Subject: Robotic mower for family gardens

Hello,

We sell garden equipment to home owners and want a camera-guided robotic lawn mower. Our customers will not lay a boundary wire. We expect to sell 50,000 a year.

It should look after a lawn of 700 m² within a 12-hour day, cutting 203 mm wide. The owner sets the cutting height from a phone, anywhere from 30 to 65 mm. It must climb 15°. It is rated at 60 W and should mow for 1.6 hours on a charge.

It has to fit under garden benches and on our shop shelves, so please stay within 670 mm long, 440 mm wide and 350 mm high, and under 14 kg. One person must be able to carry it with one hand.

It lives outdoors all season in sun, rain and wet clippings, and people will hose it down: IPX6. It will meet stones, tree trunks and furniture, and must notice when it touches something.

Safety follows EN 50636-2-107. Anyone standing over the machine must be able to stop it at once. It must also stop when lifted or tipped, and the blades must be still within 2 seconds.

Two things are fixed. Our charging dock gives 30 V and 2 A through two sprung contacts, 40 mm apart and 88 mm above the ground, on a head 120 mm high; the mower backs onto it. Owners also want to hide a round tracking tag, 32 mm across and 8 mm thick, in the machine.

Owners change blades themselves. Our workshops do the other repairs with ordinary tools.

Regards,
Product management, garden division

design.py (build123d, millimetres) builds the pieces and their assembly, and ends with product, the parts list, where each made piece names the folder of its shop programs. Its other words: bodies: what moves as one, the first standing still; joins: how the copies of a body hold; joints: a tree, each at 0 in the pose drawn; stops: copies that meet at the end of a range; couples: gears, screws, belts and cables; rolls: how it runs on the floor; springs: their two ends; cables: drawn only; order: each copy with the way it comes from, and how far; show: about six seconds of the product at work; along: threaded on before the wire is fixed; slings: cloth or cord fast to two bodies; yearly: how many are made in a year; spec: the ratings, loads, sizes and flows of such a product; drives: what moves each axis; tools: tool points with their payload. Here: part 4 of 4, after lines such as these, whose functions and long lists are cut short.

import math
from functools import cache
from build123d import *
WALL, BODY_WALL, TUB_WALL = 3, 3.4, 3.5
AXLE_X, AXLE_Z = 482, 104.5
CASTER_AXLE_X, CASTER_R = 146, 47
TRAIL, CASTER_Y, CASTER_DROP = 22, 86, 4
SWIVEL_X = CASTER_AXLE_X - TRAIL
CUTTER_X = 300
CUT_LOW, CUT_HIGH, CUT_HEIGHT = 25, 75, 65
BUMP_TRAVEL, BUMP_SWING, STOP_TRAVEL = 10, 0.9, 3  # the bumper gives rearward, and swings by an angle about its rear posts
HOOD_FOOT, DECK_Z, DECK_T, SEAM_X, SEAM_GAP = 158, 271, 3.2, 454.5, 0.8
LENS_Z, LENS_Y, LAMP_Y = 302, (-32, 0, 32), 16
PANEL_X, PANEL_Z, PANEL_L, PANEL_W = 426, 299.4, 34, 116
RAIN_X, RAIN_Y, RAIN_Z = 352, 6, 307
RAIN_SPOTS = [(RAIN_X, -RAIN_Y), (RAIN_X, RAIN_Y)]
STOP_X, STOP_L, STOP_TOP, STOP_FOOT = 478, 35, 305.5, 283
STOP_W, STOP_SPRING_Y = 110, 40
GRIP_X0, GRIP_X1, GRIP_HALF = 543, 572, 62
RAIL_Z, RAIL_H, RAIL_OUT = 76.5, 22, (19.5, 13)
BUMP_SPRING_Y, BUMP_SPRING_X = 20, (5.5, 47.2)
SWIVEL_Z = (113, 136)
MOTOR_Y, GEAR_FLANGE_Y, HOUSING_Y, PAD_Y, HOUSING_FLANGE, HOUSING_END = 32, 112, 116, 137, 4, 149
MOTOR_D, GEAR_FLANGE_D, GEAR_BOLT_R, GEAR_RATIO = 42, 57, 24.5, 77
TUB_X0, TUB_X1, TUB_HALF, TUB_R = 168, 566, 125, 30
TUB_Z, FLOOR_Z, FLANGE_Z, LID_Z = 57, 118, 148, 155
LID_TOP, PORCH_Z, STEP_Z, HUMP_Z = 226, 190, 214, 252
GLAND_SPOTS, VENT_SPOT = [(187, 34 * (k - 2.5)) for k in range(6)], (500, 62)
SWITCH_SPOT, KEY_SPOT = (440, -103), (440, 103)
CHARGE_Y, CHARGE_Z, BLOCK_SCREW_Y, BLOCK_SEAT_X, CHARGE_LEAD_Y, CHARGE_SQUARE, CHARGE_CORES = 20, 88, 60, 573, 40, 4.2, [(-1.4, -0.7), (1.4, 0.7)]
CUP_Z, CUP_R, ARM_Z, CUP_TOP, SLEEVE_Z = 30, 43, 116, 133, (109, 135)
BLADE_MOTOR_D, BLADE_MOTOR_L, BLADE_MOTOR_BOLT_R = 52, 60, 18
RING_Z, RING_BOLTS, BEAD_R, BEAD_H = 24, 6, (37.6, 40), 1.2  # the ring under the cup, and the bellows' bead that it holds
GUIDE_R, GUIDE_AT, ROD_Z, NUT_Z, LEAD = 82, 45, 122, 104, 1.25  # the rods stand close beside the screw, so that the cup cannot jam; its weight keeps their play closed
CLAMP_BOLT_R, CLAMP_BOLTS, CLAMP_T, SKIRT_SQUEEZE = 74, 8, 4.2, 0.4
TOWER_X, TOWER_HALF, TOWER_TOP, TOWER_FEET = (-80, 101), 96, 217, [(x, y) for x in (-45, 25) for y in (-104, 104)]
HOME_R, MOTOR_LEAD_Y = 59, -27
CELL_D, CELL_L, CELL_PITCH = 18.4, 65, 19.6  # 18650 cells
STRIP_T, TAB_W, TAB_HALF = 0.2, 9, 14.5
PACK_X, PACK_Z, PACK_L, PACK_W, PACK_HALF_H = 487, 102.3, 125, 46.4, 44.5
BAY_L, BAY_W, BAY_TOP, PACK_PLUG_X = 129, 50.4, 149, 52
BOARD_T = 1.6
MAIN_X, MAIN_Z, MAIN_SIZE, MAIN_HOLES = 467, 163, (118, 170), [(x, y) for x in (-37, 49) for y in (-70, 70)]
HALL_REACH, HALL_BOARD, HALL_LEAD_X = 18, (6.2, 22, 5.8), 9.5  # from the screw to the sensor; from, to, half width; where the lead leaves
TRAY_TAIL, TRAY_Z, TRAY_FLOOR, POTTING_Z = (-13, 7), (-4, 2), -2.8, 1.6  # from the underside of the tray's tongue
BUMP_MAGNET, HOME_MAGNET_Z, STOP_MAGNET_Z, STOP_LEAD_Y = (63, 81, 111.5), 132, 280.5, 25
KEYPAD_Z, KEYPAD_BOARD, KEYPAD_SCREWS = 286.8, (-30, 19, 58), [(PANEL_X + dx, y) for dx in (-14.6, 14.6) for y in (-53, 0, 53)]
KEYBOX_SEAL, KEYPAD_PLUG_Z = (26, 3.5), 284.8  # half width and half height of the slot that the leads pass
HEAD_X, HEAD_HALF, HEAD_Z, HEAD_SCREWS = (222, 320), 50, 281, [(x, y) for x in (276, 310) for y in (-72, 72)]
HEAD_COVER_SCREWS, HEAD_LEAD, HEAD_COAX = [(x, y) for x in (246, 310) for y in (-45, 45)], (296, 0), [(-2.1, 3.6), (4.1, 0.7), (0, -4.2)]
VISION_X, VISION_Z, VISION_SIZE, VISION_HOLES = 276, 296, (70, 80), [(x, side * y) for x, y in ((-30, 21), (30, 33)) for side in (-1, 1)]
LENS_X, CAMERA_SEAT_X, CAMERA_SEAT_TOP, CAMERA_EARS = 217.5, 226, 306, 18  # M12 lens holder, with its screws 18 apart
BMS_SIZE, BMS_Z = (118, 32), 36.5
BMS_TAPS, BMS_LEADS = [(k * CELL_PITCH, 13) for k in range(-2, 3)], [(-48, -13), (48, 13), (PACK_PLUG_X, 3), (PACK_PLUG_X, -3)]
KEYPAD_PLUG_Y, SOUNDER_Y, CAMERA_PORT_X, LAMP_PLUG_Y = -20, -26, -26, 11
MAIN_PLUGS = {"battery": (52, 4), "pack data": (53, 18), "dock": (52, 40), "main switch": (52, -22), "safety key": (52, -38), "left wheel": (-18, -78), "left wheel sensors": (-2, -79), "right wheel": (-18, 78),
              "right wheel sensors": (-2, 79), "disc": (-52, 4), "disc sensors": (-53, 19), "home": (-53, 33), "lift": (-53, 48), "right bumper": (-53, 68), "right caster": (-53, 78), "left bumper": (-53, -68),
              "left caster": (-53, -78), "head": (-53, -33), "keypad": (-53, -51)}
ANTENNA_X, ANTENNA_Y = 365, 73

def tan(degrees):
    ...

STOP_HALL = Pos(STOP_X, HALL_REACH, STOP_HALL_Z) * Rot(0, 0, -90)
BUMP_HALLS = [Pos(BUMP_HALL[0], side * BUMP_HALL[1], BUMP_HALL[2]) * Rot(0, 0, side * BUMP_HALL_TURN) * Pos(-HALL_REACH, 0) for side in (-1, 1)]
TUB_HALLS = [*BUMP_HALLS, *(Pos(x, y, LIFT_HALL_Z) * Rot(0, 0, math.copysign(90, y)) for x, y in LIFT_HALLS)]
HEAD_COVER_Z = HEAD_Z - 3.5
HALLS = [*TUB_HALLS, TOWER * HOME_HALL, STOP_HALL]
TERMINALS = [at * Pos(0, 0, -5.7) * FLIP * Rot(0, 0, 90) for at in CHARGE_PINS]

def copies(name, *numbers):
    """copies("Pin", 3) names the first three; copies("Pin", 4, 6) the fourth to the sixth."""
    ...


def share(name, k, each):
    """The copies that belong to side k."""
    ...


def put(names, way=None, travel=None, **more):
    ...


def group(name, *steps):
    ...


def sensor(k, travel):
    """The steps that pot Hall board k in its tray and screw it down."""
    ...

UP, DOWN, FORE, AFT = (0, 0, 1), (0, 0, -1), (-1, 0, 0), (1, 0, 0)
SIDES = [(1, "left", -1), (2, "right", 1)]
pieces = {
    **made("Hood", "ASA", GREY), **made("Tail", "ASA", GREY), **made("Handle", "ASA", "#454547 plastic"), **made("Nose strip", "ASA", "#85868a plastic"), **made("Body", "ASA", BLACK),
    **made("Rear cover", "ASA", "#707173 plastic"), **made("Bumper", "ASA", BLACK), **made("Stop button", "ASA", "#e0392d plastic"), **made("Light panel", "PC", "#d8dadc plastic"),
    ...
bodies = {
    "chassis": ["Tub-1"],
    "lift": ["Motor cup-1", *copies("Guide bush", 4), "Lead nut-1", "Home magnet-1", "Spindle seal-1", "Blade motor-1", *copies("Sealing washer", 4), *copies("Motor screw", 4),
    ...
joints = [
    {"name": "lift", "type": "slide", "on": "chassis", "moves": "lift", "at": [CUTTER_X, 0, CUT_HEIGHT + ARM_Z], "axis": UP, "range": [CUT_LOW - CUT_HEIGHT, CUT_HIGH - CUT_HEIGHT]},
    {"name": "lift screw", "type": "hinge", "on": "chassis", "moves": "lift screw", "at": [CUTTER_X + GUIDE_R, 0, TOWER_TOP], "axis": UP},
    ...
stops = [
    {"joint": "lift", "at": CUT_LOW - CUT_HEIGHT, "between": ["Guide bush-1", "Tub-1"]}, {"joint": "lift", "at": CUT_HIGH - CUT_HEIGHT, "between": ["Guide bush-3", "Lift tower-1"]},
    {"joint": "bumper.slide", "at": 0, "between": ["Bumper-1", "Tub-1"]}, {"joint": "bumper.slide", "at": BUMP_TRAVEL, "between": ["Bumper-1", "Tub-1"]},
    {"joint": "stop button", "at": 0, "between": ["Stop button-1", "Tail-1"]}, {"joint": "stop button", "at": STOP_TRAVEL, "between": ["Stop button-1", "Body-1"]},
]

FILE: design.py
couples = [{"follows": "lift screw", "drive": "lift", "ratio": -360 / LEAD, "between": ["Lead screw-1", "Lead nut-1"]}]
drives = [  # speeds at the pack's 22.2 V
    {"joint": "lift", "by": ["Lift motor-1", "Lift output-1"], "rated": 100, "peak": 200, "speed": 4},
    {"joint": "disc", "by": ["Blade motor-1", "Blade rotor-1"], "rated": 0.17, "peak": 0.35, "speed": 16800},
]
joins = [
    *[[name, "Motor cup-1", "press"] for name in (*copies("Guide bush", 4), "Lead nut-1", "Spindle seal-1")], *[[name, "Tub-1", "press"] for name in (*copies("Swivel bush", 4), "Guide rod-1")],
    *[[name, "Blade disc-1", "press"] for name in copies("Blade insert", 3)],  # knurled inserts, melted in with a hot tip
    ["Home magnet-1", "Motor cup-1", "glue"], *[[name, "Bumper-1", "glue"] for name in copies("Bumper magnet", 2)], ["Stop magnet-1", "Stop button-1", "glue"],
    *[[f"Potting-{k}", f"{name}-{k}", "glue"] for k in range(1, len(HALLS) + 1) for name in ("Sensor tray", "Hall board")], ["Keypad seal-1", "Keypad cover-1", "press"], ["Sound mesh-1", "Keypad cover-1", "glue"],
    *[[name, "Hood-1", "glue"] for name in ("Control panel-1", "Light panel-1", "Camera bezel-1", "Radio antenna-1", "Satellite antenna-1", "Nose strip-1")], *[["Window tape-1", name, "glue"] for name in ("Camera bezel-1", "Camera window-1")],
    *[[name, "Hood-1", "press"] for name in copies("Rain pin", 2)], *[[name, "Camera carrier-1", "glue"] for name in (*copies("Lamp", 2), "Light pipe-1", "Lens gasket-1")],
    ["Vision processor-1", "Vision board-1", "solder"], ["Inertial sensor-1", "Main board-1", "solder"], ["Sink pad-1", "Heat sink-1", "glue"], ["Tracker cap-1", "Tub-1", "press"],
    ["Battery plug-1", "Protection board-1", "solder"], ["Battery plug-1", "Pack shell-1", "glue"], ["Pack shell-1", "Pack base-1", "weld"], ["Pack pad-1", "Pack shell-1", "glue"], ["Pack pad-2", "Pack base-1", "glue"],
    *[[tab, name, "weld"] for tab, first, last in (("Cell plate-1", 3, 6), ("Cell plate-2", 7, 10), ("Cell plate-3", 1, 4), ("Cell plate-4", 5, 8), ("Cell plate-5", 9, 12), ("Cell strip-1", 1, 2), ("Cell strip-2", 11, 12)) for name in copies("Cell", first, last)],
]
order = [
    put("Tub-1"), put(copies("Swivel bush", 2), DOWN, 20), put(copies("Swivel bush", 3, 4), UP, 30),
    put("Main switch-1", DOWN, 40), put("Switch nut-1", UP, 120), put(["Key socket-1", "Safety key-1"], DOWN, 40), put("Battery socket-1", DOWN, 120), put(copies("Socket nut", 2), UP, 120), put("Charge grommet-1", AFT, 20),
    group("charging block", put("Charging block-1"), put(copies("Charging pin", 2), AFT, 20), put(copies("Pin collar nut", 2), FORE, 20), put(copies("Ring terminal", 2), FORE, 20), put(copies("Pin nut", 2), FORE, 20)),
    put("@charging block", AFT, 30), put(copies("Block screw", 2), AFT, 20),
]
wheel_steps = []
for k, side, s in SIDES:
    out, inward, y = (0, s, 0), (0, -s, 0), s * CASTER_Y
    inner, outer, small_inner, small_outer, halves, spacers = (share(name, k, 2) for name in ("Wheel bearing inner", "Wheel bearing outer", "Caster bearing inner", "Caster bearing outer", "Caster wheel half", "Caster cap"))
    bodies[f"{side} wheel"] = [*(f"{name}-{k}" for name in ("Wheel sleeve", "Wheel hub", "Tyre", "Trim ring", "Wheel cover", "Wheel shaft", "Wheel washer", "Wheel nut", "Drive output")), *inner]
    bodies[f"{side} rotor"] = [f"Drive rotor-{k}"]
    bodies[f"{side} caster"] = [*(f"{name}-{k}" for name in ("Caster fork", "Caster stem", "Stem clip", "Stem magnet", "Caster axle", "Axle clip")), *small_inner, *spacers]
    bodies[f"{side} caster wheel"] = [*halves, *small_outer]
    joints += [
        {"name": f"{side} wheel", "type": "hinge", "on": "chassis", "moves": f"{side} wheel", "at": [AXLE_X, s * PAD_Y, AXLE_Z], "axis": [0, -1, 0]},
        {"name": f"{side} rotor", "type": "hinge", "on": "chassis", "moves": f"{side} rotor", "at": [AXLE_X, s * (MOTOR_Y + 22), AXLE_Z], "axis": [0, -1, 0]},
        {"name": f"{side} caster", "type": "turn-slide", "on": "chassis", "moves": f"{side} caster", "at": [SWIVEL_X, y, SWIVEL_Z[0]], "axis": UP, "range": {"slide": [-CASTER_DROP, 0], "turn": [-180, 180]}, "lifted": True, "holds_by": "load"},
        {"name": f"{side} caster wheel", "type": "hinge", "on": f"{side} caster", "moves": f"{side} caster wheel", "at": [CASTER_AXLE_X, y, CASTER_R], "axis": [0, -1, 0]},
    ]
    couples.append({"follows": f"{side} rotor", "drive": f"{side} wheel", "ratio": GEAR_RATIO, "between": [f"Drive rotor-{k}", f"Drive output-{k}"], "unit": True})
    drives.append({"joint": f"{side} wheel", "by": [f"Drive motor-{k}", f"Drive rotor-{k}"], "rated": 3, "peak": 6, "speed": 220})
    joins += [
        [f"Wheel hub-{k}", f"Wheel sleeve-{k}", "overmould"], [f"Tyre-{k}", f"Wheel hub-{k}", "overmould"], [f"Wheel cover-{k}", f"Wheel hub-{k}", "snap"],
        [f"Wheel seal-{k}", f"Axle housing-{k}", "press"], *[[name, f"Wheel shaft-{k}", "press"] for name in inner],
        [f"Caster fork-{k}", f"Caster stem-{k}", "overmould"], [f"Stem magnet-{k}", f"Caster stem-{k}", "glue"], [*halves, "weld"], *[[*pair, "press"] for pair in zip(small_outer, halves)],
    ]
    order += [
        group(f"{side} shaft", put(f"Wheel shaft-{k}"), put([inner[0], outer[0]], inward, 30), put([inner[1], outer[1]], out, 60)),
        group(f"{side} drive", put(f"Axle housing-{k}"), put(f"@{side} shaft", inward, 80), put(f"Wheel seal-{k}", out, 50), put([f"Drive motor-{k}", f"Drive rotor-{k}", f"Drive output-{k}"], inward, 30),
              put(share("Gear screw", k, 4), inward, 100), put(f"Housing seal-{k}", inward, 120)),
        put(f"@{side} drive", out, 130), put(share("Housing screw", k, 4), out, 30),
        group(f"{side} caster wheel", put(halves[0]), put(halves[1], inward, 20), put([small_inner[0], small_outer[0]], out, 20), put([small_inner[1], small_outer[1]], inward, 20), put(spacers[0], out, 10), put(spacers[1], inward, 10)),
        # the fork is moulded round its stem, not pushed on
        group(f"{side} caster", put(f"Caster stem-{k}"), put(f"Caster fork-{k}", DOWN, 30), put(f"Stem magnet-{k}", UP, 10), put(f"@{side} caster wheel", DOWN, 70), put(f"Caster axle-{k}", inward, 60), put(f"Axle clip-{k}", (s, 0, 0), 20)),
        put(f"@{side} caster", DOWN, 110), put(f"Stem clip-{k}", path=[[-14, 0, 0], [0, 0, 40]]),
    ]
    wheel_steps += [
        # the hub is moulded on its sleeve and the tyre on the hub, not pushed on
        group(f"{side} wheel", put(f"Wheel sleeve-{k}"), put(f"Wheel hub-{k}", out, 50), put(f"Tyre-{k}", out, 50)),
        put(f"@{side} wheel", out, 60), put(f"Wheel washer-{k}", out, 30), put(f"Wheel nut-{k}", out, 30), put(f"Trim ring-{k}", out, 20), put(f"Wheel cover-{k}", out, 40),
    ]
order += [
    put("Bellows-1", UP, 80), put("Clamp ring-1", UP, 40), put(copies("Clamp screw", CLAMP_BOLTS), UP, 40), put(copies("Guide rod", 2), UP, 50),
    group("cutter", put("Motor cup-1"), put(copies("Guide bush", 2), DOWN, 20), put(copies("Guide bush", 3, 4), UP, 20), put("Lead nut-1", DOWN, 20), put("Home magnet-1", UP, 10), put("Spindle seal-1", UP, 110),
          put(["Blade motor-1", "Blade rotor-1"], UP, 130), put(copies("Sealing washer", 4), DOWN, 30), put(copies("Motor screw", 4), DOWN, 30), put("Disc hub-1", DOWN, 30), put("Hub set screw-1", (0, 1, 0), 50),
          put("End washer-1", DOWN, 20), put("End screw-1", DOWN, 20)),
    put("@cutter", UP, 170), put("Cup ring-1", DOWN, 100), put(copies("Ring screw", RING_BOLTS), DOWN, 100),
    # the lead screw is run into its nut by hand; the gearmotor's shaft drops into it with the tower
    put("Lead screw-1", UP, 70),
    group("tower", put("Lift tower-1"), put(["Lift motor-1", "Lift output-1"], UP, 30), put(copies("Lift motor screw", 4), DOWN, 100), *sensor(5, 20)),
    put("@tower", UP, 110), put(copies("Tower screw", 4), UP, 100), put("Lead set screw-1", AFT, 30),
    *[step for k in (1, 2, 3, 4) for step in sensor(k, 100)],
    put("Heat sink-1", UP, 100), put("Sink pad-1", UP, 80), group("main board", put("Main board-1"), put("Inertial sensor-1", UP, 10)), put("@main board", UP, 80), put(copies("Board screw", 4), UP, 30),
    group("protection board", put("Protection board-1"), put("Battery plug-1", UP, 10)),
    group("cells", put("Cell holder-2"), put(copies("Cell", 12), UP, 30), put("Cell holder-1", UP, 20), put([*copies("Cell plate", 2), *copies("Cell strip", 2)], UP, 20), put(copies("Cell plate", 3, 5), DOWN, 20),
          put("@protection board", UP, 20), put(copies("Pack screw", 2), UP, 20)),
    group("battery", put("Pack base-1"), put("@cells", UP, 60), put("Pack shell-1", UP, 70), put("Pack pad-1", UP, 10), put("Pack pad-2", DOWN, 10)), put("@battery", DOWN, 110),
    group("hatch", put("Battery hatch-1"), put("Hatch gasket-1", UP, 10)), put("@hatch", DOWN, 30), put(copies("Hatch screw", 6), DOWN, 30),
    put("Main gasket-1", UP, 110),
    group("lid", put("Lid-1"), put([*copies("Gland", 4), *copies("Lead socket", 2), "Vent-1"], UP, 70), put(copies("Gland nut", 7), DOWN, 40)), put("@lid", UP, 110), put(copies("Lid screw", 16), UP, 110),
    group("vision board", put("Vision board-1"), put("Vision processor-1", UP, 10), put("Thermal pad-1", UP, 10)),
    group("head", put("Camera carrier-1"), put(copies("Camera", 3), path=[[8, 0, 0], [0, 0, -40]]), put(copies("Camera screw", 6), FORE, 20), put(copies("Lamp", 2), path=[[9, 0, 0], [0, 0, -40]]),
          put("Lens gasket-1", FORE, 20), put("Light pipe-1", UP, 20), put("@vision board", DOWN, 30),
          put(copies("Vision screw", 4), DOWN, 30), put("Head gasket-1", DOWN, 10), put("Head cover-1", DOWN, 10), put("Head grommet-1", DOWN, 10), put(copies("Cover screw", 4), DOWN, 20)),
    group("keypad cover", put("Keypad cover-1"), put("Keypad seal-1", FORE, 20), put(["Keypad gasket-1", "Sound mesh-1"], UP, 20)),
    group("hood", put("Hood-1"), put(["Control panel-1", "Light panel-1", *copies("Rain pin", 2)], UP, 30), put("Camera bezel-1", FORE, 20), put("Window tape-1", FORE, 20), put("Camera window-1", FORE, 20),
          put(["Radio antenna-1", "Satellite antenna-1", "Key mat-1", "Nose strip-1"], DOWN, 170), put("Keypad board-1", DOWN, 150), put(copies("Keypad screw", 6), DOWN, 150),
          put("@keypad cover", DOWN, 150), put(copies("Keypad cover screw", 4), DOWN, 150), put("@head", path=[[2.7, 0, -0.7], [0, 0, -170]]), put(copies("Carrier screw", 4), DOWN, 150)),
    group("stop button", put("Stop button-1"), put("Stop magnet-1", DOWN, 10)),
    group("tail", put("Tail-1"), put("@stop button", DOWN, 40), put("Handle-1", DOWN, 20), put(copies("Handle screw", 4), DOWN, 20)),
    group("top", put("Body-1"), *sensor(6, 30), put(copies("Stop spring", 2), UP, 20), put("@tail", UP, 50), put(copies("Tail screw", 4), DOWN, 190),
          put("@hood", UP, 170), put(copies("Hood screw", 4), DOWN, 190)),
    # the loops in the leads of head and keypad reach the lid while the top is held over it
    put(copies("Lead plug", 2), UP, 40), put("@top", UP, 180), put(copies("Body screw", 4), DOWN, 130), put("Rear cover-1", AFT, 70), put(copies("Rear screw", 2), UP, 100),
    group("bumper", put("Bumper-1"), put(copies("Bumper magnet", 2), UP, 20), put(copies("Bumper spring", 2), AFT, 60)),
    put("@bumper", DOWN, 100), put(copies("Bumper washer", 4), DOWN, 60), put(copies("Bumper screw", 4), DOWN, 60),
    put([*copies("Blade guard", 2), "Tracker cap-1"], DOWN, 80), put(copies("Guard screw", 4), DOWN, 80),
    *wheel_steps,
    put("Shield-1", DOWN, 100), put(copies("Shield screw", 3), DOWN, 100),
    group("disc", put("Blade disc-1"), put(copies("Blade insert", 3), UP, 20), put(copies("Blade", 3), DOWN, 20), put(copies("Blade screw", 3), DOWN, 20)),
    put("@disc", DOWN, 80), put(copies("Disc screw", 4), DOWN, 80),
]


def stations(d, corners):
    """Points and headings of a lead that runs from corner to corner and bends at 3.3 diameters."""
    points = [Vector(corner) for corner in corners]
    legs = [b - a for a, b in zip(points, points[1:])]
    wanted = [0, *(3.3 * d * tan(a.get_angle(b) / 2) for a, b in zip(legs, legs[1:])), 0]
    room = [min(1, (leg.length - 0.2) / (a + b or 1)) for leg, a, b in zip(legs, wanted, wanted[1:])]
    reach = [length * min(room[max(k - 1, 0):k + 1]) for k, length in enumerate(wanted)]
    marks = [(point + leg.normalized() * along, leg.normalized()) for point, leg, a, b in zip(points, legs, reach, reach[1:]) for along in (a, leg.length - b)]
    return [["chassis", [round(v, 1) for v in point], [round(v, 2) for v in way]] for point, way in marks]


def cable(d, *corners, colour="black", start=()):
    return {"d": d, "finish": f"{colour} rubber", "through": [*start, *stations(d, corners)]}


def into(plug, z, dy=0):
    """The last two corners of a lead that drops into a plug of the main board."""
    x, y = MAIN_PLUGS[plug]
    return (MAIN_X + x, y + dy, z), (MAIN_X + x, y + dy, MAIN_Z + 7)


def through_gland(k, side, low, high, plug):
    """From gland or socket k, round the lift tower in a lane of its own, to its plug."""
    (x, y), (front, at, _) = GLAND_SPOTS[k], into(plug, high)[0]
    return (x, y, low), (x + 3, side, low), (front - 60, side, low), (front, side, high), (front, at, high), into(plug, high)[1]


def from_sensor(at, z):
    """Up out of a sensor's potting."""
    x, y, foot = (at * Pos(HALL_LEAD_X, 0, TRAY_FLOOR + BOARD_T)).position
    return (x, y, foot), (x, y, z)


def over_gland(k):
    y = GLAND_SPOTS[k][1]
    return (158, y, 203), (163, y, OVER_GLAND), (GLAND_X, y, OVER_GLAND)


def into_socket(k):
    y = GLAND_SPOTS[k][1]
    return (210, y, OVER_LID), (GLAND_X, y, PLUG_TOP + 10), (GLAND_X, y, PLUG_TOP)


def in_pack(*corners):
    return [(PACK_X + x, y, PACK_Z + z) for x, y, z in corners]


def from_head(bore, *corners):
    """Down through the head's grommet, beside the main lead."""
    x, y = HEAD_COAX[bore]
    return (HEAD_LEAD[0] + x, y, VISION_Z - 6), (HEAD_LEAD[0] + x, y, HEAD_COVER_Z - 8), *corners


GLAND_X, OVER_GLAND, PLUG_TOP, OVER_LID = GLAND_SPOTS[0][0], PORCH_Z + 37, PORCH_Z + 36, HUMP_Z + 7
CELL_END, BMS_TOP, SOCKET_X, SOCKET_TOP = CELL_L / 2 + STRIP_T, BMS_Z + BOARD_T, PACK_X + PACK_PLUG_X, BAY_TOP + 16
KEYPAD_X = PANEL_X + KEYPAD_BOARD[0] + 1
VISION_FRONT, VISION_TOP = VISION_X - VISION_SIZE[0] / 2 + 1, VISION_Z + BOARD_T
MOTOR_END, LEAD_Z = CUT_HEIGHT + CUP_Z + WALL + BLADE_MOTOR_L, TOWER_TOP + 3.4

# Rails: the pack, 22.2 V, through its protection board, plug and socket, a slow 10 A fuse and the main switch; from there the motor rail, 5.5 A and 11 A peak, through a 16 A relay.
#   That relay closes after a resistor has charged the rail, and the controller reads the rail back. The safety key feeds only the relays' coils and that resistor.
#   5 V, 3 A (TPS5430, fed by pack or dock) for motor sensors and head; 3.3 V, 1 A (AMS1117) for controller, keypad and Hall boards; 3.3 V, 2 A in the head.
#   The dock gives 30 V, 2 A to a charger (TPS54360) that holds 1.8 A and 24.9 V by itself. Two data cores reach the pack through optocouplers.
# Wheel motors (1.3 A, 2.6 A peak): an L6234 each, chopped at 3 A. Blade motor (2.5 A, 5 A peak): three BTN8982, chopped at 5 A. Each has a lead of three 0.75 mm2 phases and one of five sensor cores.
# Brakes: each of the three has a change-over relay that, without current, takes it off its driver and shorts its phases; the blade's through 3.3 ohms, which stops it in 1.6 s. On 18 degrees the wheels creep at 2 cm/s.
# Lift motor (0.4 A): a DRV8871 that limits it to 0.5 A, or 200 N; six cores with its encoder. The worm and the lead screw hold it.
# Home, the two bumper sensors and the two caster sensors: three cores each, cast in with the board, to the controller's inputs; the last four pass glands.
# Stop button: its sensor, through the keypad's nine-core lead, to two comparators. Outside 1.9 to 2.5 V (1.4 mm of stroke, a lost magnet, a broken or shorted lead) a latch drops all four relays
#   until the start key is pressed. Keys, rain pins and sounder share that lead.
# Inertial sensor: on the main board, 3.3 V; the controller reads tipping and knocks from it.
# Head: 5 V and a serial link in four cores; flat cables to the cameras, pairs to the lamps, coaxial leads to the antennas. Head and keypad unplug at the lid, and their leads lie on it in loops.
# A lead of several cores is drawn as its sheath alone, up to the socket on its board
cables = [
    *[cable(2, *in_pack((x, y, CELL_END), (x, y, BMS_TOP)), colour=colour) for (x, y), colour in zip(BMS_LEADS, ("black", "red"))],
    *[cable(1, *in_pack((x, y, CELL_END), (x, y, BMS_TOP)), colour="white") for x, y in BMS_TAPS[1::2]],
    *[cable(1, *in_pack((x, y - 2, -CELL_END), (x, y - 2, -CELL_END - 4), (x, y + 6, -CELL_END - 4), (x, y + 6, BMS_TOP + 3.6), (x, y - 1, BMS_TOP + 3.6), (x, y - 1, BMS_TOP)), colour="white") for x, y in BMS_TAPS[::2]],
    *[cable(2.4, (SOCKET_X, y, SOCKET_TOP), (SOCKET_X, y, 186), *into("battery", 186, y), colour=colour) for y, colour in ((-2, "red"), (2, "black"))],
    cable(1.2, (SOCKET_X, 5, SOCKET_TOP), (SOCKET_X, 5, 178), *into("pack data", 178), colour="white"),
    *[cable(1.8, (at * Pos(0, -14, 1.7)).position, (at * Pos(0, -17, 1.7)).position, *dip, *[(x, CHARGE_LEAD_Y + dy, CHARGE_Z + dz) for x in (BLOCK_SEAT_X + 1, TUB_X1 - 20)], (TUB_X1 - 20, CHARGE_LEAD_Y + dy, 186),
            *into("dock", 186, dy), colour=colour) for at, (dy, dz), dip, colour in zip(TERMINALS, CHARGE_CORES, ([(BLOCK_SEAT_X, y, CHARGE_Z - 11) for y in (6, 34)], []), ("black", "red"))],
    cable(4.5, (*SWITCH_SPOT, TUB_Z + 26), (*SWITCH_SPOT, 201), *into("main switch", 201), colour="red"),
    cable(4.5, (*KEY_SPOT, TUB_Z + 24), (*KEY_SPOT, 207), *into("safety key", 207), colour="red"),
    *[cable(5, (AXLE_X - MOTOR_D / 2, s * 45, AXLE_Z), (444, s * 45, AXLE_Z), (447, s * 111, AXLE_Z), (447, s * 111, 192), *into(f"{side} wheel", 192)) for _, side, s in SIDES],
    *[cable(2.5, (AXLE_X - MOTOR_D / 2, s * 52, AXLE_Z), (451, s * 52, AXLE_Z), (453, s * 105, AXLE_Z), (453, s * 105, 184), *into(f"{side} wheel sensors", 184), colour="grey") for _, side, s in SIDES],
    *[cable(d, (CUTTER_X + 4, MOTOR_LEAD_Y, LEAD_Z + up), (CUTTER_X + 72, MOTOR_LEAD_Y, LEAD_Z + up), (CUTTER_X + 114, MOTOR_LEAD_Y, 202 + up), *into(plug, 198 + up), colour=colour,
            start=[["lift", [CUTTER_X + 3 - up, -20, MOTOR_END], UP], ["lift", [CUTTER_X + 24, -4, MOTOR_END + 22 + up], [0.3, 0.95, 0.1]], ["chassis", [CUTTER_X - 26, 4, LEAD_Z - 12 + up], [-0.1, -0.95, 0.3]]])
      for d, up, plug, colour in ((6, 0, "disc", "black"), (2.5, 5.5, "disc sensors", "grey"))],
    cable(3, (CUTTER_X + GUIDE_R, 75, TOWER_TOP + 12.5), (CUTTER_X + GUIDE_R, 87, TOWER_TOP + 12.5), (401, 92, TOWER_TOP + 12.5), (401, 92, 195), (414, 70, 195), *into("lift", 195)),
    cable(3, *from_sensor(HALLS[4], 236), (336, 100.5, 236), (336, 100.5, 204), (414, 100.5, 204), *into("home", 204), colour="grey"),
    *[cable(3, *from_sensor(at, 170), *over_gland(k), *through_gland(k, s * 104, 170, 183, f"{side} caster"), colour="grey") for at, k, (_, side, s) in zip(TUB_HALLS[2:], (0, 5), SIDES)],
    *[cable(3, *from_sensor(at, 139), (110, s * 53, 139), (111, s * 49, 165), *over_gland(k), *through_gland(k, s * 108, 165, 188, f"{side} bumper"), colour="grey") for at, k, (_, side, s) in zip(BUMP_HALLS, (1, 4), SIDES)],
    cable(4, (KEYPAD_X, KEYPAD_PLUG_Y, KEYPAD_PLUG_Z), (368, KEYPAD_PLUG_Y, KEYPAD_PLUG_Z), (335, -22, OVER_LID), (275, -22, OVER_LID), (275, -56, OVER_LID), (350, -56, OVER_LID), (350, -90, OVER_LID), (240, -90, OVER_LID),
          (240, GLAND_SPOTS[2][1], OVER_LID), *into_socket(2), colour="grey"),
    cable(4, (*GLAND_SPOTS[2], PORCH_Z - 8), *through_gland(2, -112, 159, 194, "keypad"), colour="grey"),
    cable(3, *from_sensor(STOP_HALL, 294), (STOP_X - 11, STOP_LEAD_Y, 294), (STOP_X - 11, STOP_LEAD_Y, DECK_Z + 2), (440, STOP_LEAD_Y, DECK_Z + 2), (420, 38, DECK_Z + 2), (368, 38, DECK_Z + 2),
          (368, -KEYPAD_PLUG_Y, KEYPAD_PLUG_Z), (KEYPAD_X, -KEYPAD_PLUG_Y, KEYPAD_PLUG_Z), colour="grey"),
    *[cable(1.2, (x, y, RAIN_Z - 11), (x, y, KEYPAD_PLUG_Z), (375, y / 4, KEYPAD_PLUG_Z), (391, y / 4, KEYPAD_PLUG_Z), (KEYPAD_X, y / 9, KEYPAD_PLUG_Z), colour="white") for x, y in RAIN_SPOTS],
    cable(4.6, (*HEAD_LEAD, VISION_Z - 3), (*HEAD_LEAD, OVER_LID), (385, 12, OVER_LID), (385, 88, OVER_LID), (242, 88, OVER_LID), (242, GLAND_SPOTS[3][1], OVER_LID), *into_socket(3)),
    cable(4.6, (*GLAND_SPOTS[3], PORCH_Z - 8), *through_gland(3, -117, 153, 200, "head")),
    *[cable(0.3, (LENS_X + 16.2, y, LENS_Z), (LENS_X + 19, y, LENS_Z), (LENS_X + 20, y, VISION_Z - 4), (VISION_X + CAMERA_PORT_X - 9, y, VISION_Z - 4), (VISION_X + CAMERA_PORT_X - 7, y, VISION_Z - 1),
            (VISION_X + CAMERA_PORT_X - 2, y, VISION_Z - 1), colour="orange") for y in LENS_Y],
    *[cable(1.2, (HEAD_X[0] + 8, s * LAMP_Y, LENS_Z), (HEAD_X[0] + 12.5, s * LAMP_Y, LENS_Z), (HEAD_X[0] + 14.5, s * LAMP_PLUG_Y, VISION_Z - 2), (VISION_FRONT, s * LAMP_PLUG_Y, VISION_Z - 2), colour="white") for _, _, s in SIDES],
    *[cable(1.1, (VISION_X + x, y, VISION_TOP + 3), (VISION_X + x + dx, math.copysign(44, y), VISION_TOP + 3), (VISION_X + x + dx, math.copysign(44, y), VISION_Z - 6),
            *from_head(bore, (end - 12, to, HEAD_COVER_Z - 8), (end - 12, to, z), (end, to, z)), colour="grey")
      for bore, (x, y, dx, end, to, z) in enumerate(((-17, 33, 0, ANTENNA_X - 9, ANTENNA_Y, 299.5), (-17, 26, 12, ANTENNA_X - 28, 3 - ANTENNA_Y, 302.4), (6, -22, 0, ANTENNA_X - 28, -3 - ANTENNA_Y, 302.4)))],
]

product = {
    "name": "Camera-guided robotic lawn mower",
    "yearly": 50000,
    "pieces": pieces, "bodies": bodies, "joins": joins, "joints": joints, "stops": stops, "couples": couples, "drives": drives, "cables": cables, "order": order,
    "tools": [{"on": "Blade disc-1", "at": [CUTTER_X, 0, CUT_HEIGHT], "payload_kg": 0}],
    "rolls": {"along": FORE, "wheels": [[f"{side} wheel", f"Tyre-{k}"] for k, side, _ in SIDES] + [[f"{side} caster wheel", *share("Caster wheel half", k, 2)] for k, side, _ in SIDES]},
    "slings": [["Bellows-1", "chassis", "lift"]],  # a bellows, clamped to tub and cup, that folds as the cutter rises
    "springs": [{"copy": f"Bumper spring-{k}", "from": ["bumper", [BUMP_SPRING_X[0], s * BUMP_SPRING_Y, RAIL_Z]], "to": ["chassis", [BUMP_SPRING_X[1], s * BUMP_SPRING_Y, RAIL_Z]]} for k, _, s in SIDES]
    + [{"copy": f"Stop spring-{k}", "from": ["chassis", [STOP_X, s * STOP_SPRING_Y, DECK_Z]], "to": ["stop button", [STOP_X, s * STOP_SPRING_Y, STOP_TOP - 2.5]]} for k, _, s in SIDES],
    "show": [
        {"move": {"lift": CUT_LOW + 5 - CUT_HEIGHT, "disc": 360}, "light": True, "seconds": 1.2},
        {"move": {"roll": 500, "disc": 2160}, "seconds": 2.4, "steady": True},
        {"move": {"bumper.slide": BUMP_TRAVEL, "disc": 2340}, "seconds": 0.3},
        {"move": {"roll": 300, "bumper.slide": 0, "disc": 3060, "left caster.turn": 170, "right caster.turn": -170}, "seconds": 1.2},
        {"move": {"lift": CUT_HIGH - CUT_HEIGHT, "stop button": STOP_TRAVEL, "disc": 3240}, "seconds": 1},
    ],
    # the product is rated IPX6; the first digit of ip, for dust, is not rated
    "spec": {"size": [603, 394, 318], "grams": 12500, "volts": 22.2, "watts": 60, "ip": 66, "run_hours": 1.6,
             "loads": [{"on": "Tail-1", "newtons": 125, "way": UP, "at": [GRIP_X1, 0, DECK_Z + 10]}, *[{"joint": f"{side} wheel", "newton_metres": 6} for _, side, _ in SIDES]]},
}
